Subject: Floor-standing heat lamp for treatment rooms

Hello,

We supply physiotherapy practices and care homes, and we want a floor-standing infrared heat lamp of our own. A carer rolls it to a bed or chair, aims it at a sore back, shoulder or knee from 300 to 500 mm away, sets a time of up to 45 minutes and leaves the room. The lamp must then switch itself off. We expect to sell 20,000 a year. It is a mid-priced product: cost counts, but it must not feel flimsy.

It has to take the infrared reflector bulbs that our customers stock: E27, 230 V, 150 W, 125 mm across and 173 mm long. We supply the mains lead, which ends in an IEC C13 connector.

The lamp's mouth must go anywhere from 500 to 1,400 mm above the floor, and its centre must reach 700 mm out from the stand. The head should swing round the stand through at least 270 degrees without winding up its wiring. It should tilt through at least 120 degrees in all and roll at least 90 degrees each way. One hand should move it with 15 N or less. It must stay where it is left, and a touch of under 3 N should not shift it.

These lamps stand beside frail people. Ours must stay upright on a 10 degree slope in every position, and go dead if it falls over or if a blanket covers the head. No opening round the bulb may be as wide as a 12 mm finger.

On the floor it should fit within a 700 mm circle. Carers lift it over steps and into cars, so please keep it to 11 kg.

Regards

---

**What a head 700 mm out asks for**

The bulb, its holder, a reflector and finger guards come to about 0.83 kg, or 8 N. If friction alone held the arm, it would have to resist those 8 N. Lifting would then take the weight plus the friction, at least 16 N, which is over the 15 N limit before the arm's own weight counts. So the arm must be balanced.

A counterweight 200 mm behind the column would need 8 × 0.7 / 0.2 = 28 N, nearly 3 kg more at the top of a lamp that may weigh 11 kg. Springs, with their rods and tubes, do the same work for well under 1 kg.

**An arm that keeps its aim**

The arm has two parallelogram sections, each with pivots 318 mm apart. The elbow and wrist plates stay upright, so the head keeps its aim as it rises. With both sections level, the bulb's axis is 787 mm from the column.

Each section has two spring struts. They run from a pin 34.5 mm straight above the lower pivot to one 233 mm along the lower bar. With that layout the pull needed for balance is proportional to the strut's length, which a spring can nearly follow. The inner springs have a rate of 0.64 N/mm and are squeezed 108 mm when level, so each pulls 69 N. The outer ones pull 50 N. At the top of the travel the inner ones fall short by about a fifth, under 3 N at the head, and the outer ones by less. Nylon washers at the pivots must hold that difference, and the pivots' lock nuts set the drag.

The bars are 10 mm square steel tube with a 0.8 mm wall. The worst pull comes in the inner section's upper bar, which also holds up the outer section. With the inner section fully up, the axes of its two bars are 29 mm apart. A 15 N push at the mouth of a head tilted straight out, plus the head's weight and about 1 N m for the outer section's own, gives (15 × 0.62 + 8 × 0.53 + 1) / 0.029, or about 500 N. At the bar's cable slots, the weakest place, that is about 33 MPa, against 235 for the steel. Closing bars catch fingers, and ISO 13854 asks for 25 mm between them. The outer struts' rods are 20 mm longer than the inner ones and stop that section with 18 mm left, where its bars would otherwise touch. The 25 is still missed, so the bars of both sections must stand wider apart. The plates, struts and cable loops for that have still to be worked out.

**From 500 to 1,400 mm**

With the head facing down, the arm alone moves the mouth from about 415 to 1,115 mm. That is 700 mm of travel where 900 is asked for, so no fixed column would do, whatever its height. A 19 mm tube sliding in a 25 mm one adds 300 mm. A knurled nut closes an acetal collet on the inner tube. Unlike a pin in a row of holes, it holds at any height. The collet is keyed to the outer tube, so swinging the arm cannot undo the nut.

At full height 150 mm of the column stays guided. The head, a 15 N push and the arm's own weight bend the inner tube with up to about 25 N m. At its weakest place, the side knob's hole, that is 25,000 / 250 = 100 MPa, against 355. A soft spring under the column cushions its fall: 0.092 N/mm × 311 mm = 29 N at the bottom, against a column of about 33 N. A gas spring must carry those 33 N instead, or the column drops when unlocked. It is too long for the 89 mm under the column, so it must stand inside the inner tube, and the pin at the tube's foot must make way. One that fits the tube's 16 mm bore and has enough stroke has still to be found.

**Swinging without turning the stand**

The arm turns on a hollow pin, and the cable passes through it. A rib in the collar meets a lug on the post after 314 degrees, so the cable cannot wind up. Disc springs press a nylon tip on the pin with 160 N, which drags with 160 × 7 mm × 0.45 = 0.5 N m. The bush adds about as much.

That makes 1 N m in all, and the head swings at 1 / 0.79 = 1.3 N. On free castors I estimate that the whole stand would turn at 1.2 N m, so each castor has a brake pedal. A head tilted straight out has its mouth 0.96 m from the column, so the swivel and the collet must hold 3 × 0.96 = 2.9 N m. At their full 210 N the disc springs would add less than 0.2 N m, so a stronger swivel brake has still to be worked out.

A braked stand cannot roll away from a pull. Its 10.7 kg at 196 mm hold 20.6 N m, and the level arm and head use about 10 of them. With the head 1.25 m up, an outward pull of about 8 N could tip it, so the instructions tell the carer to set height, reach and tilt first, then brake, and swing the head last. On free castors a swivel that holds 2.9 N m would turn the stand instead. Swinging then takes 2.9 / 0.79 = 3.7 N, or 4.6 N m at that height, which the braked stand can hold. A patient can pull outward with 8 N too, so this hazard stays open: a fifth leg and a shorter arm have to be worked out. The braked stand must then be tested for tipping.

**Heat, fingers and wiring**

The bulb hangs in a bright aluminium shade with about 20 mm of air round its widest part. Air enters at the mouth, passes the holder and leaves through the cap. The shade gets hot, so a cage of 60 glass-filled nylon ribs stands outside it, and a stainless wire spiral closes the mouth.

A 60 minute clockwork timer opens the live core. Its 15 A contacts carry 150 / 230 = 0.65 A. A tip-over switch and a 150 °C cut-out in the head are in series with it. The cable's sheath is unbroken from box to cap, so the bars need no earth. It runs inside the upper bars and loops at elbow and wrist.

**Weight where it steadies the lamp**

The base is a grey iron cross that carries the castors and the pole, under an ABS cover. The iron is both structure and ballast, and it lies low. When the castors trail away from the side it tips to, the tipping line between two legs is only 300 × cos 45° - 16 = 196 mm out. Castors at 260 mm would catch fewer feet, but they would put that line at 168 mm, and the same steadiness would take 10.7 × 196 / 168 = 12.5 kg. At 300 mm the castors fill a 680 mm circle, and their brake pedals one of 696.

**Processes for 20,000 a year**

- **Plastics:** injection moulded, with even walls, draft, and side cores for the cap's cross holes.
- **Brackets and box:** steel sheet, blanked and formed in press tools. Each part has one thickness, and drawn collars take the box's threads.
- **Bars and column:** stock tube, sawn and drilled, with slots in the upper bars and a thread and notches on the outer tube.
- **Shade:** spun, so it opens steadily toward the mouth.
- **Base weight:** sand cast with drafted sides, and drilled where the pole and castors seat.
- **Bought:** bulb, holder, timer, inlet, switches, castors and fasteners.

**Order of assembly**

The cover is screwed to the iron, the castors go in and the finished pole is bolted down. The open box goes on the pole, the arm drops into the post, and the keeper screw and swivel brake follow. The head is bolted to its stem. A draw wire laid in the arm pulls the cable from head to box. Only when the box is wired does its cover close. Knob, bulb and guard come last, and then the friction is set and earth and insulation are tested.

**Check against the brief**

- **Bulb and mains lead:** met, with an E27 holder and a C14 inlet.
- **Switching off after up to 45 minutes:** met, 60 minutes.
- **Mouth height, 500 to 1,400 mm:** met, about 415 to 1,415 mm with the head facing down. The longer guide lifts the lower end to 480, and the shorter arm must still allow 500 to 1,400.
- **Reach, 700 mm:** met, 787 mm, of which the shorter arm may give up 87.
- **Swing, tilt and roll, 270, 120 and 90 degrees:** met, 314 degrees, 166 in all and 129 each way.
- **Hand force up and down, 3 to 15 N:** to be tested for the arm, once the pivot nuts are set. Missed for the column, which alone weighs about 33 N.
- **Hand force sideways:** missed. The head moves at 1.3 N, not 3.
- **Hand force on tilt and roll, 3 to 15 N:** not shown. The grip of the tilt washers and the roll bush has still to be worked out.
- **10 degree slope:** to be tested. I estimate tipping at about 11 degrees in the worst pose, which must be worked out again with the parts still to come.
- **Dead when fallen or covered:** to be tested.
- **Openings under 12 mm:** met. The widest are the cap's vents at 9.7 mm.
- **700 mm circle:** met, about 696 mm with the castors trailing outward, brake pedals included.
- **11 kg:** met as drawn, at 10.7 kg, but not yet shown for the finished lamp. The parts still to be worked out and the casting's tolerance may add no more than 0.3 kg.
- **Price:** not costed.
- **Not flimsy:** not shown. The arm's sway has to be worked out and felt on a sample.

Three more points need a look on the first samples. Raising the column at full height takes an estimated 60 N. The gas spring leaves 27, so the guided 150 mm must become 300, for 27 × 150 / 300 = 14. The room under the column and 65 mm of its stroke allow that, and the pull must be measured, as the gas spring adds friction of its own. The elbow's cable loop has only about 2 mm to spare with both sections down, so it must be made longer. In the last 8 degrees of inward tilt the cage closes on the wrist, and the cable must lie between or beside the plates. A stop must end the tilt before that, at 158 degrees. It must turn with the stem, as the head also rolls, and its shape has still to be worked out.

The model below lacks the wider-set bars, the stronger swivel brake, the gas spring with its longer guide, the tilt stop, the longer cable loop, the fifth leg and the shorter arm, and I hold its release until it has them all.

design.py (build123d, millimetres) builds the pieces and their assembly, and ends with product, the parts list, where each made piece names the folder of its shop programs. Its other words: bodies: what moves as one, the first standing still; joins: how the copies of a body hold; joints: a tree, each at 0 in the pose drawn; after: joints that move first; holds_by: the pair that keeps a setting, or hand, or load; stops: copies that meet at the end of a range; loops: pins that close a linkage; springs: their two ends; cables: drawn only; order: each copy with the way it comes from, and how far; show: about six seconds of the product at work; yearly: how many are made in a year; spec: the ratings, loads, sizes and flows of such a product. Part 1 of 3:

FILE: design.py
"""Floor-standing infrared heat therapy lamp on a balanced arm."""
from math import asin, atan2, cos, degrees, hypot, radians, sin, sqrt, tan

from build123d import *


BASE_TURN, INNER_RISE, OUTER_RISE, HEAD_TILT = 22, 1, 4, 6
CASTOR_TRAILS = (20, 85, 198, 280)

M3_HOLE, M4_HOLE, PLATING = 3.4, 4.5, 0.02

# Base
LEGS, CASTOR_R, LEG_R = 4, 300, 316
WHEEL_D, CASTOR_W, CASTOR_H, CASTOR_TRAIL = 45, 38, 55, 16
STEM_D, STEM_L = 10, 15  # castor stem M10 x 15
WALL = 2.5  # of the larger mouldings
HUB_R, HUB_LOW, HUB_WAIST, HUB_CREASE_R, HUB_TOP, HUB_TOP_R = 45, 72, 127, 4, 192, 20
LEG_LEAN, LEG_LOW, LEG_BLEND = 12, 60, 3
LEG_CROWNS = ((20, 111, 12), (320, 84.5, 10.8))  # place along the leg, height of the crown's centre, its radius
IRON_LOW, IRON_PARTING, IRON_TOP, POLE_FOOT, POLE_SEAT, POLE_BOLT_HOLE = 70, 74, 159, 89, 25.25, 11
IRON_LEG = ((20, 73.5, 104, 12.5), (CASTOR_R, 62, 90.5, 9.5))  # place, underside, top, half width
BOSS_R, PAD_LOW, PAD_TOP, PAD_HOLE = 110, 66, 102, 5  # screws of the base cover
HUB_COLLAR_H = 28

# Pole
OUTER_D, OUTER_L = 25, 557
OUTER_WALL, POLE_THREAD_L = 1.5, 34  # thread M25 x 1
INNER_D = 19
INNER_WALL, INNER_L, POLE_STROKE = 1.5, 558, 300
FOOT_PLUG_D, FOOT_PLUG_L, FOOT_PLUG_IN, FOOT_PLUG_EDGE, POLE_BOLT = 21.8, 14, 2, 0.5, 10
NUT_D, NUT_L, NUT_KNURL_L, NUT_TOP_D, NUT_EDGE = 35, 56, 43, 27, 2
NUT_THREAD_L, NUT_BORE, NUT_NECK = 34, 24, 19.7
COLLET_D, COLLET_TIP_D, COLLET_H, COLLET_CONE, COLLET_TAIL = 23.6, 21, 21, 7, 12
NOTCH_W, NOTCH_DEPTH = 5, 8  # keys the collet to the outer tube
SLEEVE_D, SLEEVE_L, SLEEVE_FLOOR, SPIGOT_D, SPIGOT_L, GUIDE_PIN_Z, GUIDE_PIN_D = 21.7, 42, 2, 15.5, 15, 8, 3
SPACER_D, SPACER_WALL, SPACER_L = 21, 0.8, 96  # leaves 150 mm of the inner tube guided at full height
POLE_SPRING_D, POLE_SPRING = 20, (1.2, 34, 400)  # wire, active coils, free length
RING_D, RING_H, LOCK_PITCH = 27, 12, 1
OUTER_TOP = POLE_FOOT + OUTER_L
NUT_Z = OUTER_TOP - 30
INNER_FOOT = OUTER_TOP - COLLET_TAIL - POLE_STROKE - SPACER_L - SLEEVE_L
PLUG_TOP = POLE_FOOT + FOOT_PLUG_IN + FOOT_PLUG_L
POLE_SPRING_L = INNER_FOOT - SLEEVE_FLOOR - PLUG_TOP

# Control box
BOX_Z, BOX_H, BOX_FRONT, BOX_BACK, BOX_R = 732, 174, -37.5, 24, 5
BOX_HALF = 48  # half its width
PLATE_T, COVER_T, BEND_R = 1.5, 1, 1.5
LIP_X, LIP_H, LIP_SCREW_X, LIP_SCREW_IN, LIP_COLLAR, RELIEF, BODY_R, COVER_SCREW_HOLE = (-29, 13), 16, (-23, 7), 10, 1.3, 2, 3, 3.6
RETURN_IN, RETURN_W, RETURN_EAR, RETURN_EAR_L, RETURN_COLLAR, RETURN_RELIEF = 8.5, 5.5, 13, 15, 1.1, 1.5  # the cover's flange inside the back wall
SINK_D, SUNK_HEAD_D = 5.8, 5.5  # countersunk M3 screws ISO 7046 hold that flange
POST_D, POST_WALL, POST_L, SIDE_KNOB_Z = 27, 3.8, 212, 705
KEEPER_Z, BRAKE_Z, BRAKE_D, CABLE_HOLE_Z, CABLE_HOLE, SIDE_KNOB_HOLE = 855, 881, 12, 830, 10, 5
TIMER_Z, PILOT_Z, KNOB_D, KNOB_H, KNOB_SKIRT = 782, 822, 36, 18, 4.5
KNOB_SEAT, TIMER_SCREW_Y, TIMER_SWEEP, TICKS, TICK_R, TICK_W = 10, 14, 300, 13, 22, 1  # a tick every 5 minutes
INLET_AT, INLET_CUT = (29.5, 852), (27.5, 47.5)  # cut-out in the back wall for an IEC C14 inlet with switch and fuse
CLIP_AT, BLOCK_AT, EARTH_AT, TIP_AT, TIP_LUG = (-32, 809), (-27, 776), (26, 800), (28, 764), 16  # studs in the back wall
COVER_EARTH_AT, TERMINAL_T = (-10, 810), 0.8  # stud in the cover's far side
BOX_TOP = BOX_Z + BOX_H
POST_Z, POST_BORE = BOX_TOP - POST_L, POST_D - 2 * POST_WALL
POST_PIN_Z = INNER_FOOT + INNER_L + 2

# Swivel
PIN_D, PIN_WALL, PIN_L, PIN_Z, GROOVE_D, GROOVE_W = 14, 3, 82, 847, 10, 5.5
BUSH_L, BUSH_WINDOW = 55, (-6, -44)
FLANGE_D, FLANGE_T, COLLAR_D, COLLAR_H = 36, 3, 35, 6
PIN_SINK, PIN_LEAD, GROOVE_AT = 1, 0.7, KEEPER_Z - PIN_Z - GROOVE_W / 2
LUG_H, LUG_ANGLE, RIB_ANGLE = 6, 30, 16  # the swivel's stop: a lug on the post and a rib in the collar
BRAKE_PITCH, BRAKE_L, BRAKE_BORE, BRAKE_SOCKET, BRAKE_EDGE, BRAKE_GAP, BRAKE_TIP_T = 1, 15, 8.2, 5, 0.7, 1, 4  # the swivel's brake: a hollow screw M12 x 1
DISCS, DISC_D, DISC_HOLE, DISC_T, DISC_H, DISC_SQUEEZE, SHIM_T = 10, 8, 4.2, 0.4, 0.6, 0.11, 0.5  # disc springs DIN 2093 A 8 in series, squeezed to 160 N
DISC_PITCH = DISC_H - DISC_SQUEEZE
BRAKE_DEPTH = BRAKE_TIP_T + SHIM_T + DISCS * DISC_PITCH - BRAKE_GAP
PIN_FLAT = PIN_Z + PIN_L - BOX_TOP - FLANGE_T - COLLAR_H

# Arm; places on the plates are (x, height) from the lower pivot
BAR, BAR_WALL, BAR_R, BAR_TAIL, SECTION = 10, 0.8, 1, 5, 318
LOWER_TAIL = 4  # lets the lower bars' corners swing past each other and over the swivel's collar
CABLE_D, GROMMET_AT, GROMMET_SLOT = 4.5, 21, (16, 6.5)
NOSE_L, NOSE_R, NOSE_PROUD, SHANK_W, SHANK_L, SHANK_SLOT = 3.5, 2.8, 0.8, 8.2, 9, 8.5  # plugs in the upper bars' ends
ARM_T, PIVOT_HOLE, WASHER_T, WAVE_H, CORE_D, SLEEVING_D = 2, 4.3, 1, 0.6, 1.5, 2.7
RISE, INNER_SKEW, OUTER_SKEW, ELBOW_STEP = 34.5, 13, -14.5, -14.5
SHOULDER_PIVOT, SHOULDER_FRONT, SHOULDER_BACK, SHOULDER_H, SHOULDER_R = (-14.7, 7.5), -20.2, 16, 47.5, 2
TIE_AT = (-1, 14)
ELBOW_OUTLINE = [(18.5, 40.5, 5), (-34.5, 40.5, 5), (-34.5, 28.5, 5), (-5, 28.5, 2), (-12.5, 6, 2), (-20, 5, 4), (-20, -5.5, 5), (4.5, -5.5, 5), (15, 27, 2), (18.5, 30, 3)]
WRIST_OUTLINE = [(-61, 53, 18), (-61, 16.5, 17), (-28, 16.5, 30), (-3, -8.5, 6), (9.5, 1.5, 7), (-6, 34, 30), (-23, 53, 28)]
WRIST_NOSE, CLAMP_X, CLAMP_SPAN, WINDOW_X, WINDOW_Z = -61, -46, 11, (-36, -29), (-12, 9)
GAP = BAR / 2 + WASHER_T  # from the middle to a plate

# Spring struts; places along a strut are from its eye
STRUT_ARM = 233
SHORT_SPACER, LONG_SPACER, STRUT_PIN_D = 9, 12, 5  # a strut on each side of a section
TUBE_D, TUBE_WALL, TUBE_FROM, TUBE_TO, DIMPLE_AT, DIMPLE = 12, 0.8, 8, 190, 184, 0.4
EYE_D, EYE_W, EYE_END, GUIDE_L, GUIDE_PLAY, BEAD = 13, 8, 18, 10, 0.15, 0.7
ROD_D, ROD_END, ROD_FLAT = 5, 5.5, 11
ROD_REACH, ROD_THREAD_L, ROD_SEAT = 186, 20, 9
ROD_TIP = {"inner": 0, "outer": 20}  # the outer rods' longer tips stop that section before its bars close
SPRING_D = 9.8
SPRINGS = {"inner": (1.3, 73, 230), "outer": (1.2, 63, 218)}  # wire, active coils, free length
STOP_D, STOP_WALL, STOP_L = 6.5, 0.6, {"inner": 116, "outer": 94}
STUD_D, CLIP_GROOVE, CLIP_T, PIN_END = 8, 4, 0.7, 2.2  # groove of an E-clip DIN 6799 4
CROSS_HEAD_D, CROSS_HEAD_H = 10, 1.8
RIVET_D, RIVET_H = 7, 0.7
TUBE_BORE = TUBE_D - 2 * TUBE_WALL
INNER_Y, OUTER_Y = [BAR / 2 + spacer + EYE_W / 2 for spacer in (SHORT_SPACER, LONG_SPACER)]

# Head joint
SHAFT_D, SHAFT_L, SHAFT_FLAT, SHAFT_END, TILT_X, ROLL_PIN_R, ROLL_PIN_D = 8, 60, 14, 7, -80, 12.5, 4
ROLL_BUSH_D, ROLL_FLANGE_D, ROLL_FLANGE_T, ROLL_BORE, TILT_WASHER_D = 15, 17, 6.4, 8.15, 14
EAR_R, EAR_END_R, EAR_REACH, EAR_FOOT, EAR_FOOT_R, EAR_SCREW_Y, EAR_HOLE = 7, 6.5, 14.5, 15, 3, 10.5, 6.4
LEVER_L, LEVER_T, LEVER_HUB, LEVER_ANGLE = 12.5, 3.5, 13, 50
LEVER_STEM = 14.5  # lets the wings turn past the cap
EAR_Y, ROLL_PIN_X = 0.2 * SHAFT_D + WASHER_T, sum(WINDOW_X) / 2

# Head; depths are from the top of the cap
CAP_R, CAP_H, CAP_FLANGE_D, CAP_PAD, VENTS, VENT_ANGLE, VENT_R = 27.5, 33, 97, 17.5, 10, 20, 18
EAR_DEPTH, CORD_DEPTH, CORD_HOLE = 11, 24.5, 10
CAP_SCREWS = [(x, y) for y in (-32.5, 32.5) for x in (-9, 9)]
CAGE_H, CAGE_TOP_T, CAGE_RIM_T, CAGE_RIM_R, RIBS, RIB_DEPTH, RIB_IN, RIB_OUT = 197, 3, 3.5, 116, 60, 4.5, 3.2, 2.2
BRACKET_RIVETS, RIVET_HOLE, RIVET_RELIEF_D = [(0, y) for _, y in CAP_SCREWS[::2]], 3.1, 7
CAGE_TOP_R, CAGE_BAND = 49, 6
CAGE_GATE, GATE_RELIEF_D = (-36, 0), 8
CAGE_ARC = ((50.5, -0.3), (87, -100), (110.5, -195))  # radius and height of the ribs' backs
NECK_D = 50  # air passage through cage and shade
SHADE_T, SHADE_H, SHADE_RIM_R = 0.8, 186, 102
SHADE_INSIDE = [(NECK_D / 2, SHADE_T), (41.5, SHADE_T, 3), (76, 94, 900), (91, SHADE_H, 3), (SHADE_RIM_R, SHADE_H)]
GUARD_WIRE, GUARD_PITCH, GUARD_FIRST_R, GUARD_TURNS, GUARD_NUT_HOLE = 1.6, 7, 7, 12, 4.2
SPOKES, SPOKE_WIRE, SPOKE_BEND_R, SPOKE_EYE_R, SPOKE_EYE_AT, SPOKE_TAIL, SPOKE_END = 3, 2.5, 4, 3, 97, 6, 101
BRACKET_T, BRACKET_H, BRACKET_W, BRACKET_HALF, FOOT_W, FOOT_Y = 1.2, 22.5, 16, 20, 28.6, (26, 37.7)
BRACKET_FOOT = [(BRACKET_W / 2, FOOT_Y[0], 1), (FOOT_W / 2, FOOT_Y[0] + 2, 2), (FOOT_W / 2, FOOT_Y[1], 4)]
HOLDER_D, HOLDER_H, HOLDER_SCREW_Y, E27_D, E27_DEEP = 38, 38, 9, 26.7, 24  # Edison screw E27
HOLDER_FLOOR, HOLDER_WELL, SHELL_LEDGE = 10, 5, 3  # keep the fixing screws 5 mm of creepage from both poles
BULB_D, BULB_L = 125, 173  # reflector bulb R125
SHADE_DEPTH = CAP_H + CAGE_TOP_T
BRIDGE_DEPTH = SHADE_DEPTH + SHADE_T + BRACKET_T - BRACKET_H

UP = (Align.CENTER, Align.CENTER, Align.MIN)
NEAR, FAR, RIGHT, LEFT, DOWN = Rot(90, 0, 0), Rot(-90, 0, 0), Rot(0, 90, 0), Rot(0, -90, 0), Rot(180, 0, 0)  # where a piece's z points


def at(place, x=0, y=0, z=0):
    return list((place * Pos(x, y, z)).position)


def way(place, x=0, y=0, z=0):
    return list(Vector(at(place, x, y, z)) - place.position)


def outline(corners):
    """A face from corners (x, y) or (x, y, radius)."""
    with BuildSketch() as face:
        Polygon(*[c[:2] for c in corners], align=None)
        for x, y, r in (c for c in corners if len(c) == 3):
            fillet(face.vertices().sort_by_distance((x, y, 0))[0], r)
    return face.sketch if face.face().normal_at().Z > 0 else Sketch([-face.face()])


def oblong(w, h, r, x=0, y=0):
    return [(x + i * w / 2, y + k * h / 2, r) for i, k in ((-1, -1), (1, -1), (1, 1), (-1, 1))]


def strip(corners, t):
    """The section of a sheet, t thick, that lies to the right of a line through the corners."""
    with BuildSketch() as face:
        with BuildLine():
            FilletPolyline(*[c[:2] for c in corners], radius=[c[2] for c in corners[1:-1]])
            offset(amount=t, side=Side.RIGHT)
        make_face()
    return face.sketch


def spin(corners, mode=Mode.ADD):
    """Revolves corners (radius, height) about z."""
    return revolve(Plane.XZ * outline(corners), Axis.Z, mode=mode)


def rod(place, d, length, mode=Mode.ADD):
    with Locations(place):
        Cylinder(d / 2, length, align=UP, mode=mode)


def bore(place, d, length):
    rod(place, d, length, Mode.SUBTRACT)


def sector(radii, angle):
    """A piece of a ring, so many degrees wide, about +x."""
    with BuildSketch() as face:
        Polygon((0, 0), *[(2 * radii[1], side * 2 * radii[1] * tan(radians(angle / 2))) for side in (-1, 1)], align=None)
        Circle(radii[1], mode=Mode.INTERSECT)
        Circle(radii[0], mode=Mode.SUBTRACT)
    return face.sketch


# ---------------------------------------------------------------- base

def leg_section(x, centre, r):
    apex, low = centre + r / sin(radians(LEG_LEAN)), CASTOR_H - 5
    half = (apex - low) * tan(radians(LEG_LEAN))
    return Plane.YZ.offset(x) * outline([(-half, low), (half, low), (0, apex, r)])


def base_form(inset):
    """Hub and legs of the base cover, so far in from its outside."""
    with BuildPart() as form:
        leg = loft([leg_section(x, centre, r - inset) for x, centre, r in LEG_CROWNS], mode=Mode.PRIVATE)
        with PolarLocations(0, LEGS):
            add(leg)
        spin([(0, 44), (HUB_R + 1 - inset, 44), (HUB_R - 0.5 - inset, HUB_WAIST - inset / 5, HUB_CREASE_R - inset), (HUB_TOP_R - 0.7 * inset, HUB_TOP - inset), (0, HUB_TOP - inset)])
        spin([(0, 44), (LEG_R + 1 - inset, 44), (LEG_R - 6 - inset, 204), (0, 204)], Mode.INTERSECT)
        fillet(form.edges().filter_by(GeomType.BSPLINE).filter_by(lambda e: hypot(e.center().X, e.center().Y) < 2 * HUB_R and e.center().Z > CASTOR_H), LEG_BLEND + inset)
    return form.part


UNDER_RIM = [(0, 30), (LEG_R + 60, 30), (LEG_R + 60, LEG_LOW), (LEG_R - 5, LEG_LOW), (HUB_R + 3, HUB_LOW), (0, HUB_LOW)]


def make_base_cover():
    with BuildPart() as cover:
        add(base_form(0))
        add(base_form(WALL), mode=Mode.SUBTRACT)
        spin(UNDER_RIM, Mode.SUBTRACT)
        with PolarLocations(BOSS_R, LEGS), Locations((0, 0, PAD_TOP)):  # screw bosses
            Cone(4.2, 4.45, 11.2, align=UP)
            Cone(1.7, 1.55, 10.6, align=UP, mode=Mode.SUBTRACT)
        bore(Pos(0, 0, IRON_TOP), OUTER_D + 0.6, HUB_TOP)
    return cover.part


def iron_casting():
    (x0, low0, top0, half0), (x1, low1, top1, half1) = IRON_LEG
    plan = Pos(0, 0, IRON_PARTING) * outline([(x0, -half0), (x1, -half1), (x1, half1), (x0, half0)])
    with BuildPart() as leg:
        extrude(plan, 46, taper=LEG_LEAN)
        extrude(plan, -15, taper=3)
        extrude(Plane.XZ * outline([(0, low0), (x1 + 5, low1), (x1 + 5, top1), (0, top0)]), 20, both=True, mode=Mode.INTERSECT)
        fillet(leg.faces().sort_by(Axis.Z)[-1].edges().sort_by(SortBy.LENGTH)[-2:], 6)
    with BuildPart() as casting:
        spin([(0, IRON_LOW), (33.5, IRON_LOW), (34, IRON_PARTING), (32.5, 128, 10), (25, IRON_TOP, 3), (0, IRON_TOP)])
        with PolarLocations(0, LEGS):
            add(leg.part)
        with PolarLocations(CASTOR_R, LEGS):  # castor bosses
            add(make_round([(0, CASTOR_H), (9.8, CASTOR_H), (10, IRON_PARTING), (7.4, 86), (5, top1 + 2, 2), (0, top1 + 2)]))
        with PolarLocations(BOSS_R, LEGS):  # pads for the cover's bosses and their screws
            add(make_round([(0, PAD_LOW), (6, PAD_LOW), (7.5, IRON_PARTING), (6.5, PAD_TOP - 8), (5.2, PAD_TOP), (0, PAD_TOP)]))
    return casting.part


DRILL_CONE = tan(radians(90 - 118 / 2))
SEAT_FLOOR = POLE_FOOT + (POLE_SEAT - OUTER_D) / 2 * DRILL_CONE


def make_base_weight():
    with BuildPart() as weight:
        add(iron_casting())
        r = POLE_SEAT / 2  # the pole's foot centres itself in the drill's cone
        spin([(0, IRON_TOP), (r, IRON_TOP), (r, SEAT_FLOOR), (0, SEAT_FLOOR - r * DRILL_CONE)], Mode.SUBTRACT)
        bore(Pos(), POLE_BOLT_HOLE, POLE_FOOT)
        for leg in PolarLocations(0, LEGS).locations:
            bore(leg * Pos(CASTOR_R, 0, CASTOR_H), STEM_D, STEM_L + 3)
            bore(leg * Pos(BOSS_R, 0), PAD_HOLE, IRON_TOP)
    return weight.part


def make_hub_collar():  # lies loose round the pole
    r, h = OUTER_D / 2 + 0.25, HUB_COLLAR_H
    with BuildPart() as hub_collar:
        spin([(HUB_TOP_R - 2.3, 0), (HUB_TOP_R - 0.3, 0), (r + 1.3, h, 0.8), (r, h), (r, h - 3), (r + 0.2, h - 5)])
    return hub_collar.part


# ---------------------------------------------------------------- pole

def make_outer_tube():
    r = OUTER_D / 2
    with BuildPart() as tube:
        spin([(r - OUTER_WALL, 0), (r, 0), (r, OUTER_L - 0.7), (r - 0.7, OUTER_L), (r - OUTER_WALL, OUTER_L)])
        with BuildSketch(Plane.XZ), Locations((0, OUTER_L)):  # notches for the collet's keys
            SlotOverall(2 * NOTCH_DEPTH, NOTCH_W, rotation=90)
        extrude(amount=OUTER_D, both=True, mode=Mode.SUBTRACT)
    return tube.part


def make_foot_plug():  # tapped M10
    with BuildPart() as plug:
        Cylinder(FOOT_PLUG_D / 2, FOOT_PLUG_L, align=UP)
        chamfer(plug.edges().filter_by(GeomType.CIRCLE), FOOT_PLUG_EDGE)
        bore(Pos(), POLE_BOLT, FOOT_PLUG_L)
    return plug.part


INNER_BORES = [(Pos(0, INNER_D / 2, GUIDE_PIN_Z) * NEAR, GUIDE_PIN_D, INNER_D), (Pos(INNER_D / 2, 0, SIDE_KNOB_Z - INNER_FOOT) * LEFT, SIDE_KNOB_HOLE, 3)]


def make_inner_tube():  # the side knob's screw passes through one wall and bears on the other
    with BuildPart() as tube:
        add(make_ring(INNER_D - 2 * INNER_WALL, INNER_D, INNER_L))
        for place, d, depth in INNER_BORES:
            bore(place, d, depth)
    return tube.part


SLEEVE_INSIDE = [(INNER_D / 2 + 0.48, SLEEVE_L), (INNER_D / 2 + 0.1, 0), (SPIGOT_D / 2, 0), (SPIGOT_D / 2 - 0.2, SPIGOT_L), (SPIGOT_D / 2 - 2, SPIGOT_L), (SPIGOT_D / 2 - 2.2, -SLEEVE_FLOOR)]
SLEEVE_PIN = Pos(0, SLEEVE_D / 2, GUIDE_PIN_Z) * NEAR


def sleeve_moulding():
    return make_round(SLEEVE_INSIDE + [(SLEEVE_D / 2, 0.15 - SLEEVE_FLOOR, 1), (SLEEVE_D / 2, SLEEVE_L)])


def make_guide_sleeve():  # its spigot is pinned in the inner tube's foot; it runs in the outer tube
    with BuildPart() as sleeve:
        add(sleeve_moulding())
        bore(SLEEVE_PIN, GUIDE_PIN_D, SLEEVE_D)
    return sleeve.part

def crimped_tube(d, wall, length, onto):
    """A tube that is crimped, near its upper end, onto that diameter."""
    r, grip = d / 2, onto / 2 + wall
    side = [(r, 0), (r, length - 12), (grip, length - 11), (grip, length - 6), (r, length - 5), (r, length)]
    return make_round(side + [(x - wall, z) for x, z in side[::-1]])


def make_pole_spacer():  # stands on the guide sleeve and stops on the collet
    return crimped_tube(SPACER_D, SPACER_WALL, SPACER_L, INNER_D)


def make_pole_spring():  # takes up the column's weight as it sinks
    return make_ring(POLE_SPRING_D - 2 * POLE_SPRING[0], POLE_SPRING_D, POLE_SPRING_L)


def make_collet():
    r, tail = INNER_D / 2 + PLATING, OUTER_D / 2 - OUTER_WALL - 0.1
    with BuildPart() as collet:
        spin([(r + 0.3, -COLLET_TAIL), (tail - 0.15, -COLLET_TAIL), (tail, 0), (COLLET_D / 2 + 0.15, 0), (COLLET_D / 2, COLLET_H - COLLET_CONE),
              (COLLET_TIP_D / 2, COLLET_H), (r, COLLET_H), (r, COLLET_H - COLLET_CONE)])
        with BuildSketch():  # two keys
            Rectangle(NOTCH_W - 0.15, 2 * COLLET_D)
            Circle(COLLET_D / 2 + 0.1, mode=Mode.INTERSECT)
            Circle(tail - 0.5, mode=Mode.SUBTRACT)
        extrude(amount=NOTCH_W / 2 - NOTCH_DEPTH, taper=0.6)
        for plane in (Plane.XZ, Plane.YZ):  # four slits
            extrude(plane * outline([(-0.8, 3), (0.8, 3), (1.1, COLLET_H), (-1.1, COLLET_H)]), COLLET_D, both=True, mode=Mode.SUBTRACT)
    return collet.part

CONE_Z = OUTER_TOP - NUT_Z + COLLET_H
CONE_SLOPE = (COLLET_D - COLLET_TIP_D) / 2 / COLLET_CONE
NUT_TAPER = [(d / 2, CONE_Z + (COLLET_TIP_D - d) / 2 / CONE_SLOPE) for d in (NUT_BORE, NUT_NECK)]
NUT_INSIDE = [(OUTER_D / 2 + 0.5, 0), (OUTER_D / 2, 0.5), (OUTER_D / 2, NUT_THREAD_L), (NUT_BORE / 2, NUT_THREAD_L), *NUT_TAPER, (NUT_NECK / 2, NUT_L)]


def make_lock_nut():  # knurled; M25 x 1 and a taper inside, both greased, so that the dry collet holds more torque than the swivel's brake
    with BuildPart() as nut:
        spin(NUT_INSIDE + [(NUT_TOP_D / 2, NUT_L), (NUT_D / 2, NUT_KNURL_L), (NUT_D / 2, NUT_EDGE), (NUT_D / 2 - NUT_EDGE, 0)])
    return nut.part


def make_buffer_ring():  # rubber, stretched over the inner tube
    r = INNER_D / 2 - 0.8
    with BuildPart() as ring:
        spin([(r, 0), (RING_D / 2, 0, 1), (RING_D / 2, RING_H, 1), (r, RING_H)])
    return ring.part


# ---------------------------------------------------------------- control box

POST_HOLES = [(RIGHT, SIDE_KNOB_Z, 4, 0.7), (LEFT, KEEPER_Z, 4, 0.7), (RIGHT, BRAKE_Z, BRAKE_D, BRAKE_PITCH),
              (NEAR, CABLE_HOLE_Z, CABLE_HOLE, 0), (NEAR, POST_PIN_Z, 4, 0), (FAR, POST_PIN_Z, 4, 0)]  # side, height, size, pitch if tapped
BODY_HALF, BODY_FRONT = BOX_HALF - COVER_T, BOX_FRONT + COVER_T + 0.2
LIP_SCREWS = [(x, z) for x in LIP_SCREW_X for z in (LIP_SCREW_IN, BOX_H - LIP_SCREW_IN)]
RETURN_SCREWS = [(RETURN_EAR - 5 - BOX_HALF, z) for z in (RETURN_IN + RETURN_EAR_L / 2, BOX_H - RETURN_IN - RETURN_EAR_L / 2)]
BACK_STUDS = [(*CLIP_AT, 4), (*EARTH_AT, 4), (*BLOCK_AT, 3), *[(TIP_AT[0], TIP_AT[1] + z, 3) for z in (-TIP_LUG, TIP_LUG)]]
BACK_HOLES = BACK_STUDS + [(0, BRAKE_Z, BRAKE_D + 1)]
COVER_HOLES = [(0, TIMER_Z, 8), (-TIMER_SCREW_Y, TIMER_Z, M3_HOLE), (TIMER_SCREW_Y, TIMER_Z, M3_HOLE), (0, PILOT_Z, 6)]
SIDE_HOLES = [(*p, COVER_SCREW_HOLE) for p in LIP_SCREWS] + [(COVER_EARTH_AT[0], COVER_EARTH_AT[1] - BOX_Z, 4)]
TICK_MARKS = [(TIMER_SWEEP * k / (TICKS - 1), 4 if k % 2 else 7) for k in range(TICKS)]  # angle, length


def make_post():  # only its foot shows
    with BuildPart() as post:
        add(make_ring(POST_BORE, POST_D, POST_L + LUG_H))
        with BuildSketch(Plane.XY.offset(POST_L)):  # milled down all round but for a lug, which keys the bush and stops the swivel
            Circle(POST_D)
            add(sector((POST_BORE / 4, POST_D * 0.75), LUG_ANGLE), rotation=180, mode=Mode.SUBTRACT)
        extrude(amount=LUG_H, mode=Mode.SUBTRACT)
        for side, z, d, _ in POST_HOLES:
            bore(Pos(0, 0, z - POST_Z) * side, d, POST_D)
    return post.part


def make_box_body():
    t, bend = PLATE_T, BEND_R + PLATE_T
    with BuildPart() as body:
        channel = strip([(BODY_FRONT, BOX_H), (BOX_BACK, BOX_H, BOX_R), (BOX_BACK, 0, BOX_R), (BODY_FRONT, 0)], t)
        extrude(Plane.XZ * channel, BODY_HALF, both=True)
        fillet(body.edges().filter_by(Axis.Z).group_by(Axis.X)[0], BODY_R)
        with Locations((sum(LIP_X) / 2, BODY_HALF, 0)):  # reliefs beside the lips
            Box(LIP_X[1] - LIP_X[0] + 2 * RELIEF, 2 * bend + 2, 3 * BOX_H, mode=Mode.SUBTRACT)
        lip = Plane.YZ.offset(LIP_X[0]) * strip([(BODY_HALF, LIP_H), (BODY_HALF, 0, bend), (BODY_HALF - bend - 1, 0)], t)
        lip = extrude(lip, LIP_X[1] - LIP_X[0], dir=(1, 0, 0))
        mirror(lip, Plane.XY.offset(BOX_H / 2))
        for x, z in LIP_SCREWS:  # collars tapped M3
            rod(Pos(x, BODY_HALF, z) * NEAR, 3 + t, t + LIP_COLLAR)
            bore(Pos(x, BODY_HALF, z) * NEAR, 3, t + LIP_COLLAR)
        bore(Pos(), POST_D + 0.2, BOX_H)
        for y, z, d in BACK_HOLES:
            bore(Pos(BOX_BACK, y, z - BOX_Z) * LEFT, d, t)
        with Locations([Pos(BOX_BACK, y, z) * RIGHT for y, z in RETURN_SCREWS]):
            CounterSinkHole(COVER_SCREW_HOLE / 2, SINK_D / 2, t, 90)
        extrude(Plane.YZ.offset(BOX_BACK - t) * outline(oblong(*INLET_CUT, 1, INLET_AT[0], INLET_AT[1] - BOX_Z)), t, mode=Mode.SUBTRACT)
    return body.part


def make_box_cover():
    front, bend, back = Pos(BOX_FRONT, 0, -BOX_Z), BEND_R + COVER_T, BOX_BACK - PLATE_T
    with BuildPart() as cover:
        extrude(strip([(BOX_BACK, -BOX_HALF), (BOX_FRONT, -BOX_HALF, bend), (BOX_FRONT, BOX_HALF, bend), (BOX_BACK, BOX_HALF)], COVER_T), BOX_H, dir=(0, 0, 1))
        fillet(cover.edges().filter_by(Axis.Y).group_by(Axis.X)[-1], BOX_R)
        with Locations((BOX_BACK, -BOX_HALF, BOX_H / 2)):  # the near side's flange, with its reliefs and two ears
            Box(2 * (PLATE_T + bend + 0.5), 2 * COVER_T, BOX_H - 2 * (RETURN_IN - RETURN_RELIEF), mode=Mode.SUBTRACT)
        flange = strip([(back, RETURN_EAR - BOX_HALF), (back, -BOX_HALF, bend), (back - bend - 0.5, -BOX_HALF)], COVER_T)
        extrude(Pos(0, 0, RETURN_IN) * flange, BOX_H - 2 * RETURN_IN, dir=(0, 0, 1))
        with Locations((back, RETURN_EAR - BOX_HALF, BOX_H / 2)):
            Box(2 * COVER_T, 2 * (RETURN_EAR - RETURN_W), BOX_H - 2 * (RETURN_IN + RETURN_EAR_L), mode=Mode.SUBTRACT)
        for y, z in RETURN_SCREWS:  # collars tapped M3
            rod(Pos(back, y, z) * LEFT, 3 + COVER_T, COVER_T + RETURN_COLLAR)
            bore(Pos(back, y, z) * LEFT, 3, COVER_T + RETURN_COLLAR)
        for y, z, d in COVER_HOLES:
            bore(front * Pos(0, y, z) * RIGHT, d, COVER_T)
        for angle, length in TICK_MARKS:
            with Locations(front * Pos(0, 0, TIMER_Z) * Rot(angle, 0, 0) * Pos(0, 0, TICK_R + length / 2)):
                Box(0.4, TICK_W, length, mode=Mode.SUBTRACT)
        for x, z, d in SIDE_HOLES:
            bore(Pos(x, BOX_HALF, z) * NEAR, d, COVER_T)
    return cover.part


def knob_bar(low, top, inset):
    """The knob's grip, which slopes down to its pointer."""
    with BuildPart() as bar:
        for z, x, length, width in ((low, 0, KNOB_D - 1, 13), (top, -3.5, KNOB_D - 10, 11.5)):
            with BuildSketch(Plane.XY.offset(z)), Locations((x, 0)):
                SlotOverall(length - 2.3 * inset, width - 2 * inset)
        loft()
    return bar.part


def d_section(r, flat):
    with BuildSketch() as face:
        Circle(r)
        with Locations((-flat - r, 0)):
            Rectangle(2 * r, 2 * r, mode=Mode.SUBTRACT)
    return face.sketch


def make_timer_knob():
    with BuildPart() as knob:
        spin([(0, KNOB_SKIRT), (KNOB_D / 2, KNOB_SKIRT), (KNOB_D / 2 - 0.2, 7), (0, 7)])
        add(knob_bar(7, KNOB_H, 0))
        fillet(knob.edges().group_by(Axis.Z)[-1], 2)
        add(knob_bar(KNOB_SKIRT, KNOB_H - 2, 2), mode=Mode.SUBTRACT)
        spin([(3.5, 0), (5, 0), (5.2, KNOB_H - 2), (0, KNOB_H - 2), (0, KNOB_SEAT), (3.35, KNOB_SEAT)])
        extrude(Pos(0, 0, KNOB_SEAT) * d_section(3.27, 1.8), 5.5, mode=Mode.SUBTRACT)  # seat for the spring of a 6 mm shaft with a flat
    return knob.part


# ---------------------------------------------------------------- swivel and arm

LUG_WINDOW = Rot(0, 0, 180) * sector((POST_BORE / 2 - 0.3, POST_D / 2 + 0.3), LUG_ANGLE + 3)  # the post's lug stands through the bush's flange


def make_swivel_bush():  # slips into the post; a bearing at each end and a window between them
    r, seat, (top, low) = PIN_D / 2 + 0.1, POST_BORE / 2 - 0.12, BUSH_WINDOW
    with BuildPart() as bush:
        spin([(r, low), (r + 0.1, -BUSH_L), (seat - 0.6, -BUSH_L), (seat, 2 - BUSH_L), (seat, 0), (FLANGE_D / 2, 0.3), (FLANGE_D / 2 - 0.1, FLANGE_T), (r + 0.1, FLANGE_T), (r, top)])
        extrude(LUG_WINDOW, FLANGE_T, mode=Mode.SUBTRACT)
        for side in (Plane.YZ, Plane.YZ.reverse()):
            extrude(Pos(0, 0, (top + low) / 2) * (side * outline(oblong(2 * r + 0.8, top - low, 1))), seat + 1, taper=-1, mode=Mode.SUBTRACT)
        bore(Pos(0, 0, KEEPER_Z - BOX_TOP) * LEFT, 4.2, POST_D)  # the keeper screw holds it
    return bush.part


def make_swivel_collar():
    r, under = PIN_D / 2 + 0.1, COLLAR_H - 2
    with BuildPart() as disc:
        spin([(r + 0.2, 0), (r + 1.7, 0), (r + 2, under, 0.5), (COLLAR_D / 2 - 2, under, 0.5), (COLLAR_D / 2 - 1.7, 0), (COLLAR_D / 2, 0), (COLLAR_D / 2 - 0.2, COLLAR_H, 1), (r, COLLAR_H)])
        extrude(Pos(0, 0, under) * sector((r + 1, COLLAR_D / 2 - 1), RIB_ANGLE + 1), 0.5 - under, taper=3)  # meets the post's lug
        extrude(Pos(10, 0, COLLAR_H) * outline(oblong(2.4, 2 * GAP - 0.7, 0.6)), 4, taper=2)  # key between the shoulder's cheeks
        fillet(disc.faces().filter_by(Axis.Z).group_by(Axis.Z)[-2][0].inner_wires().sort_by(Axis.X)[-1].edges(), 0.3)
    return disc.part


def make_swivel_pin():  # hollow for the cable, with countersunk mouths; the shoulder is welded to its flats
    r, hole, low = PIN_D / 2, PIN_D / 2 - PIN_WALL, GROOVE_AT
    with BuildPart() as pin:
        spin([(hole, PIN_SINK), (hole + PIN_SINK, 0), (r - PIN_LEAD, 0), (r, PIN_LEAD), (r, low), (GROOVE_D / 2, low), (GROOVE_D / 2, low + GROOVE_W), (r, low + GROOVE_W),
              (r, PIN_L), (hole + PIN_SINK, PIN_L), (hole, PIN_L - PIN_SINK)])
        with Locations([(0, side * (GAP + 1), PIN_L - PIN_FLAT) for side in (-1, 1)]):
            Box(PIN_D, 2, PIN_FLAT, align=UP, mode=Mode.SUBTRACT)
    return pin.part


def make_brake_screw():  # holds the disc springs and the tip; set through the back wall, with threadlocker, until the arm swings with 1 N m
    r, hole, edge = BRAKE_D / 2, BRAKE_BORE / 2, BRAKE_EDGE
    with BuildPart() as screw:
        spin([(hole, 0), (r - edge, 0), (r, edge), (r, BRAKE_L - edge), (r - edge, BRAKE_L), (0, BRAKE_L), (0, BRAKE_DEPTH), (hole, BRAKE_DEPTH)])
        with BuildSketch():
            RegularPolygon(BRAKE_SOCKET / 2, 6, major_radius=False)
        extrude(amount=BRAKE_L, mode=Mode.SUBTRACT)
    return screw.part


def make_brake_tip():  # slides in the brake screw; its face is hollowed to the pin
    with BuildPart() as tip:
        spin([(0, -2), (DISC_D / 2 - 0.1, -2), (DISC_D / 2, BRAKE_TIP_T), (0, BRAKE_TIP_T)])
        bore(Pos(-DISC_D, 0, -PIN_D / 2) * RIGHT, PIN_D, 2 * DISC_D)
    return tip.part


SHOULDER_HOLES = [(0, 0, PIVOT_HOLE), (INNER_SKEW, RISE, PIVOT_HOLE), (0, RISE, STRUT_PIN_D + 0.1)]
ELBOW_PIVOTS = [(0, 0), (INNER_SKEW, RISE), (ELBOW_STEP, 0), (ELBOW_STEP + OUTER_SKEW, RISE)]
ELBOW_HOLES = [(*p, PIVOT_HOLE) for p in ELBOW_PIVOTS + [TIE_AT]] + [(ELBOW_STEP, RISE, STRUT_PIN_D + 0.2)]
WRIST_PIVOTS = [(0, 0), (OUTER_SKEW, RISE)]
WRIST_CLAMPS = [(CLAMP_X, RISE - CLAMP_SPAN), (CLAMP_X, RISE + CLAMP_SPAN)]
WINDOW = [(WINDOW_X[i], RISE + WINDOW_Z[k], 1) for i, k in ((0, 0), (1, 0), (1, 1), (0, 1))]


def make_shoulder():
    y, bend = GAP + ARM_T, 2 * ARM_T
    with BuildPart() as shoulder:
        extrude(strip([(SHOULDER_FRONT, y), (SHOULDER_BACK, y, bend), (SHOULDER_BACK, -y, bend), (SHOULDER_FRONT, -y)], ARM_T), SHOULDER_H, dir=(0, 0, 1))
        fillet(shoulder.edges().filter_by(Axis.Y).group_by(Axis.X)[0], SHOULDER_R)
        for x, z, d in SHOULDER_HOLES:
            bore(Pos(SHOULDER_PIVOT[0] + x, y, SHOULDER_PIVOT[1] + z) * NEAR, d, 2 * y)
    return shoulder.part


def make_elbow_plate():
    with BuildPart() as plate:
        extrude(outline(ELBOW_OUTLINE), ARM_T)
        for x, y, d in ELBOW_HOLES:
            bore(Pos(x, y), d, ARM_T)
    return plate.part


def channel_line():
    """Section of a wrist plate's inner face, across the channel for the roll bush."""
    r, reach = ROLL_BUSH_D / 2, 60
    crest = r - GAP
    lean = radians(30)
    apex = crest + r / cos(lean) - r
    return [(RISE + reach, 0), (RISE + apex / tan(lean), 0, 3.6), (RISE, apex, r), (RISE - apex / tan(lean), 0, 3.6), (RISE - reach, 0)]


def make_near_wrist_plate():
    with BuildPart() as plate:
        extrude(Plane.YZ.offset(WRIST_NOSE) * strip(channel_line(), ARM_T), WINDOW_X[0] - WRIST_NOSE, dir=(1, 0, 0))
        with Locations((WINDOW_X[0], RISE)):
            Box(80, 120, ARM_T, align=(Align.MIN, Align.CENTER, Align.MIN))
        extrude(outline(WRIST_OUTLINE), 10, mode=Mode.INTERSECT)
        extrude(outline(WINDOW), 10, mode=Mode.SUBTRACT)
        for x, y in WRIST_PIVOTS + WRIST_CLAMPS:
            bore(Pos(x, y), PIVOT_HOLE, 10)
    return plate.part


def make_far_wrist_plate():
    return mirror(make_near_wrist_plate(), Plane.XY)


def bar(holes, tail):
    """A square tube along -x from its first pivot."""
    with BuildPart() as tube:
        with BuildSketch(Plane.YZ.offset(tail)):
            RectangleRounded(BAR, BAR, BAR_R)
            RectangleRounded(BAR - 2 * BAR_WALL, BAR - 2 * BAR_WALL, BAR_R - BAR_WALL, mode=Mode.SUBTRACT)
        extrude(amount=-SECTION - 2 * tail)
        for place, d, depth in holes:
            bore(place, d, depth)
    return tube.part


PIVOT_BORES = [(Pos(-x, BAR / 2) * NEAR, PIVOT_HOLE, BAR) for x in (0, SECTION)]
CABLE_SLOTS = [-GROMMET_AT, GROMMET_AT - SECTION]
LOWER_BORES = PIVOT_BORES + [(Pos(-STRUT_ARM, BAR / 2) * NEAR, STRUT_PIN_D + 0.2, BAR)]


def make_upper_bar():  # the cable runs in and out of its slots at a slant
    with BuildPart() as tube:
        add(bar(PIVOT_BORES, BAR_TAIL))
        with BuildSketch(), Locations([(x, 0) for x in CABLE_SLOTS]):
            SlotOverall(*GROMMET_SLOT)
        extrude(amount=BAR, mode=Mode.SUBTRACT)
    return tube.part


def make_lower_bar():
    return bar(LOWER_BORES, LOWER_TAIL)


def make_bar_plug():  # its round nose keeps the cable off the sawn end; the pivot's screw passes through its shank and holds it in
    half, nose, draft = BAR / 2, BAR_TAIL + NOSE_L, 0.6
    with BuildPart() as plug:
        extrude(Plane.XZ * outline([(BAR_TAIL, -half), (nose, -half, NOSE_R), (nose, half + NOSE_PROUD, NOSE_R), (BAR_TAIL, half + NOSE_PROUD, 0.5)]), half, both=True, taper=draft)
        extrude(Plane.XZ * outline(oblong(SHANK_L + 2, SHANK_W, 1, BAR_TAIL + 1 - SHANK_L / 2)), SHANK_W / 2, both=True, taper=draft)
        with BuildSketch(Plane.XZ), Locations(((SHANK_SLOT - M4_HOLE) / 2, 0)):
            SlotOverall(SHANK_SLOT, M4_HOLE)
        extrude(amount=half, both=True, taper=-draft, mode=Mode.SUBTRACT)
    return plug.part


# ---------------------------------------------------------------- spring struts

STUD_SHOULDER = INNER_Y - 0.2 * ROD_D - 0.2 - GAP - ARM_T
STUD_GROOVE = STUD_SHOULDER + 0.4 * ROD_D + 0.4
SHORT_GRIP, LONG_GRIP = [2 * y + EYE_W + 0.4 for y in (INNER_Y, OUTER_Y)]


def clip_end(z):
    """Corners of a pin's end, from the groove for its E-clip onward."""
    r = STRUT_PIN_D / 2
    return [(r, z), (CLIP_GROOVE / 2, z), (CLIP_GROOVE / 2, z + CLIP_T + 0.05), (r, z + CLIP_T + 0.05), (r, z + PIN_END - 0.3), (r - 0.3, z + PIN_END), (0, z + PIN_END)]


def stud(tail):
    with BuildPart() as pin:
        spin(tail + [(STRUT_PIN_D / 2, 0), (STUD_D / 2, 0), (STUD_D / 2, STUD_SHOULDER, 0.3), (STRUT_PIN_D / 2, STUD_SHOULDER)] + clip_end(STUD_GROOVE))
    return pin.part


def make_strut_stud():  # its tail is riveted over inside the shoulder
    return stud([(0, -ARM_T - RIVET_H), (RIVET_D / 2, -ARM_T - RIVET_H), (RIVET_D / 2, -ARM_T), (STRUT_PIN_D / 2, -ARM_T)])


def cross_pin(grip):
    with BuildPart() as pin:
        spin([(0, -CROSS_HEAD_H), (CROSS_HEAD_D / 2, -CROSS_HEAD_H, 1), (CROSS_HEAD_D / 2, 0), (STRUT_PIN_D / 2, 0)] + clip_end(grip))
    return pin.part


def make_short_cross_pin():
    return cross_pin(SHORT_GRIP)


def make_long_cross_pin():
    return cross_pin(LONG_GRIP)

def make_strut_tube():  # a bead is rolled into the eye's waist and a lip over the guide
    r, waist = TUBE_D / 2, (TUBE_FROM + EYE_END) / 2
    side = [(r, TUBE_FROM), (r, waist - 2.2), (r - BEAD, waist - 0.8), (r - BEAD, waist + 0.8), (r, waist + 2.2), (r, TUBE_TO - 2), (r - 1, TUBE_TO)]
    with BuildPart() as tube:
        spin(side + [(x - TUBE_WALL, z) for x, z in side[::-1]])
        with Locations([(0, flank * (r + 3 - DIMPLE), DIMPLE_AT) for flank in (-1, 1)]):  # dimples over the guide
            Sphere(3, mode=Mode.SUBTRACT)
    return tube.part


def make_strut_eye():
    r, waist, hole, half = TUBE_BORE / 2, (TUBE_FROM + EYE_END) / 2, STRUT_PIN_D / 2 + 0.1, EYE_W / 2
    with BuildPart() as eye:
        for low, high in ((TUBE_FROM, waist - 2.2), (waist + 2.2, EYE_END)):  # the two discs that the tube's bead lies between
            spin([(0, low), (1.5, low), (r, low + 0.15), (r, high - 0.15), (1.5, high), (0, high)])
        extrude(Plane.XZ * outline(oblong(2 * (r - BEAD) - 0.6, EYE_END - 4, 0.5, 0, EYE_END / 2 + 1)), 1.5, both=True)
        revolve(outline([(0, -half), (EYE_D / 2 - 0.2, -half, 0.8), (EYE_D / 2, 0), (EYE_D / 2 - 0.2, half, 0.8), (0, half)]), Axis.Y)
        revolve(outline([(0, -half), (hole + 0.12, -half), (hole, 0), (hole + 0.12, half), (0, half)]), Axis.Y, mode=Mode.SUBTRACT)
    return eye.part


GUIDE_WIDEST = GUIDE_L - 2 + 2 * GUIDE_PLAY


def make_strut_guide():  # its cone lies in the tube's lip
    r, hole = TUBE_BORE / 2, ROD_D / 2 + 0.15
    with BuildPart() as guide:
        spin([(hole + 0.1, 0), (r - GUIDE_PLAY - 0.1, 0), (r - GUIDE_PLAY, GUIDE_WIDEST), (r - 1, GUIDE_L), (hole, GUIDE_L)])
    return guide.part

def flat_ended(d, length, flat, end):
    """A rod down z from the hole in its hammered end; the flat faces y."""
    with BuildPart() as piece:
        with BuildSketch(Plane.XY.offset(end)):
            section = RectangleRounded(1.96 * d, 0.4 * d, 0.05 * d)
        extrude(amount=-flat)
        with BuildSketch(Plane.XY.offset(end - flat)):
            add(section)
        with BuildSketch(Plane.XY.offset(end - flat - 1.2 * d)):
            Circle(d / 2)
        loft()
        rod(Pos(0, 0, end - length), d, length - flat - 1.2 * d)
        bore(Pos(0, d / 2) * NEAR, STRUT_PIN_D + 0.2, d)
    return piece.part


def make_inner_strut_rod():  # M5 at its inner end
    return flat_ended(ROD_D, ROD_REACH + ROD_TIP["inner"] + ROD_END, ROD_FLAT, ROD_END)


def make_outer_strut_rod():  # M5 over 40 mm at its inner end, so that the nut reaches its seat
    return flat_ended(ROD_D, ROD_REACH + ROD_TIP["outer"] + ROD_END, ROD_FLAT, ROD_END)


def strut_length(rise):
    return sqrt(STRUT_ARM ** 2 + RISE ** 2 - 2 * STRUT_ARM * RISE * sin(radians(rise)))


def rise_at(length):
    return degrees(asin((STRUT_ARM ** 2 + RISE ** 2 - length ** 2) / (2 * STRUT_ARM * RISE)))


SPRING_AND_STRUT = TUBE_TO - GUIDE_L + ROD_REACH - ROD_SEAT  # their lengths always add up to this
FITTED = {"inner": SPRING_AND_STRUT - strut_length(INNER_RISE), "outer": SPRING_AND_STRUT - strut_length(OUTER_RISE)}


def make_inner_spring():
    return make_ring(SPRING_D - 2 * SPRINGS["inner"][0], SPRING_D, FITTED["inner"])


def make_outer_spring():
    return make_ring(SPRING_D - 2 * SPRINGS["outer"][0], SPRING_D, FITTED["outer"])


def make_inner_stop_tube():
    return crimped_tube(STOP_D, STOP_WALL, STOP_L["inner"], ROD_D)


def make_outer_stop_tube():
    return crimped_tube(STOP_D, STOP_WALL, STOP_L["outer"], ROD_D)


# ---------------------------------------------------------------- head

STEM_PIN = Pos(-SHAFT_D / 2, 0, TILT_X - ROLL_PIN_X) * RIGHT


def make_head_stem():
    with BuildPart() as stem:
        add(flat_ended(SHAFT_D, SHAFT_L, SHAFT_FLAT, SHAFT_END))
        bore(STEM_PIN, ROLL_PIN_D, SHAFT_D)
    return stem.part


ROLL_BUSH_L = ROLL_PIN_X - WRIST_NOSE + 2


def make_roll_bush():  # pinned on the stem; the wrist plates squeeze it, and its flange runs in their windows
    r, flange, hole = ROLL_BUSH_D / 2, ROLL_FLANGE_T / 2, ROLL_BORE / 2
    with BuildPart() as bush:
        spin([(hole, -flange), (ROLL_FLANGE_D / 2, 0.08 - flange), (ROLL_FLANGE_D / 2, flange - 0.05), (r, flange), (r, ROLL_BUSH_L - 0.2, 1), (hole, ROLL_BUSH_L)])
        bore(Pos(-ROLL_FLANGE_D, 0) * RIGHT, ROLL_PIN_D + 0.1, 2 * ROLL_FLANGE_D)
    return bush.part


def make_head_ear():
    with BuildPart() as ear:
        extrude(strip([(EAR_R, EAR_Y), (-EAR_REACH, EAR_Y, BEND_R + PLATE_T), (-EAR_REACH, EAR_FOOT)], PLATE_T), EAR_R, both=True)
        fillet(ear.edges().filter_by(Axis.Y).group_by(Axis.X)[-1], EAR_END_R)
        fillet(ear.edges().filter_by(Axis.X).group_by(Axis.Y)[-1], EAR_FOOT_R)
        bore(Pos(0, EAR_Y) * FAR, EAR_HOLE, PLATE_T)
        bore(Pos(-EAR_REACH, EAR_SCREW_Y) * RIGHT, M3_HOLE, PLATE_T)
    return ear.part


def make_tilt_lever():
    top = Pos(0, 0, LEVER_STEM)
    with BuildPart() as lever:
        spin([(3.3, 0), (4.8, 0), (LEVER_HUB / 2, LEVER_STEM), (LEVER_HUB / 2 - 0.2, LEVER_STEM + LEVER_T, 0.8), (2.65, LEVER_STEM + LEVER_T), (2.65, LEVER_STEM)])
        extrude(top * outline(oblong(2 * LEVER_L, 5, 1)), LEVER_T - 0.5, taper=3)
        with Locations(top * Pos(-LEVER_L, 0), top * Pos(LEVER_L, 0)):
            Cone(3.8, 3.6, LEVER_T, align=UP)
        with BuildSketch(Plane.XY.offset(LEVER_STEM)):  # keys the head of an M5 hexagon bolt
            RegularPolygon(4.05, 6, major_radius=False)
        extrude(amount=LEVER_T, taper=-4, mode=Mode.SUBTRACT)
    return lever.part


PAD = Pos(CAP_R + EAR_DEPTH * tan(radians(1)), 0, -EAR_DEPTH) * Rot(0, -1, 0)  # the cap's flat, which leans by its draft
PAD_HOLES = [(-EAR_SCREW_Y, 0, M3_HOLE), (EAR_SCREW_Y, 0, M3_HOLE), (0, EAR_DEPTH - CORD_DEPTH, CORD_HOLE)]


def cap_form(inset, top):
    """The cap's drum with its flat side, so far in from its outside."""
    grow = (CAP_H - top) * tan(radians(1))
    r = CAP_R + CAP_H * tan(radians(1)) - inset
    with BuildPart() as form:
        with Locations((0, 0, -CAP_H)):
            Cone(r, r - grow, CAP_H - top, align=UP)
        half = CAP_PAD + 0.6 - inset
        extrude(Pos(0, 0, -CAP_H) * outline([(0, -half), (r, -half, 4 - inset), (r, half, 4 - inset), (0, half)]), CAP_H - top, taper=1)
    return form.part


def make_cap():
    with BuildPart() as cap:
        add(cap_form(0, 0))
        spin([(0, -CAP_H), (CAP_FLANGE_D / 2, -CAP_H), (CAP_FLANGE_D / 2 - 0.2, WALL - CAP_H, 1), (0, WALL - CAP_H)])
        add(cap_form(WALL, WALL), mode=Mode.SUBTRACT)
        for y in (3.7 - EAR_SCREW_Y, EAR_SCREW_Y - 3.7):  # ribs that hold the ears' nuts
            extrude(PAD * Pos(-WALL - 1, y, EAR_DEPTH - 1.5) * DOWN * outline(oblong(3.4, 2, 0.5)), EAR_DEPTH + 2, taper=1)
        vent = tan(radians(VENT_ANGLE / 2))
        with BuildSketch(), PolarLocations(0, VENTS):
            Polygon((VENT_R, -VENT_R * vent), (35, -35 * vent), (35, 35 * vent), (VENT_R, VENT_R * vent), align=None)
        extrude(amount=-WALL, mode=Mode.SUBTRACT)
        for x, y in CAP_SCREWS:
            bore(Pos(x, y, -CAP_H), M4_HOLE, WALL)
        bore(Pos(*CAGE_GATE, -CAP_H), GATE_RELIEF_D, 0.5)  # clears the cage's gate
        for y, z, d in PAD_HOLES:
            bore(Pos(at(PAD, -WALL - 0.3, y, z)) * RIGHT, d, 2 * WALL)
    return cap.part


def cage_room():
    inner = [(r - RIB_DEPTH, z) for r, z in CAGE_ARC]
    with BuildPart() as room:
        with BuildSketch(Plane.XZ):
            with BuildLine():
                ThreePointArc(*inner)
                Polyline(inner[2], (inner[2][0] + 0.4, -CAGE_H), (0, -CAGE_H), (0, inner[0][1]), inner[0])
            make_face()
            with Locations((0, -CAGE_TOP_T)):
                Rectangle(300, 10, align=(Align.CENTER, Align.MIN), mode=Mode.SUBTRACT)
        revolve(axis=Axis.Z)
        spin([(0, -CAGE_BAND), (CAGE_TOP_R + 0.3, -CAGE_BAND), (CAGE_TOP_R + 0.9, -CAGE_BAND - 10), (0, -CAGE_BAND - 10)])
    return room.part
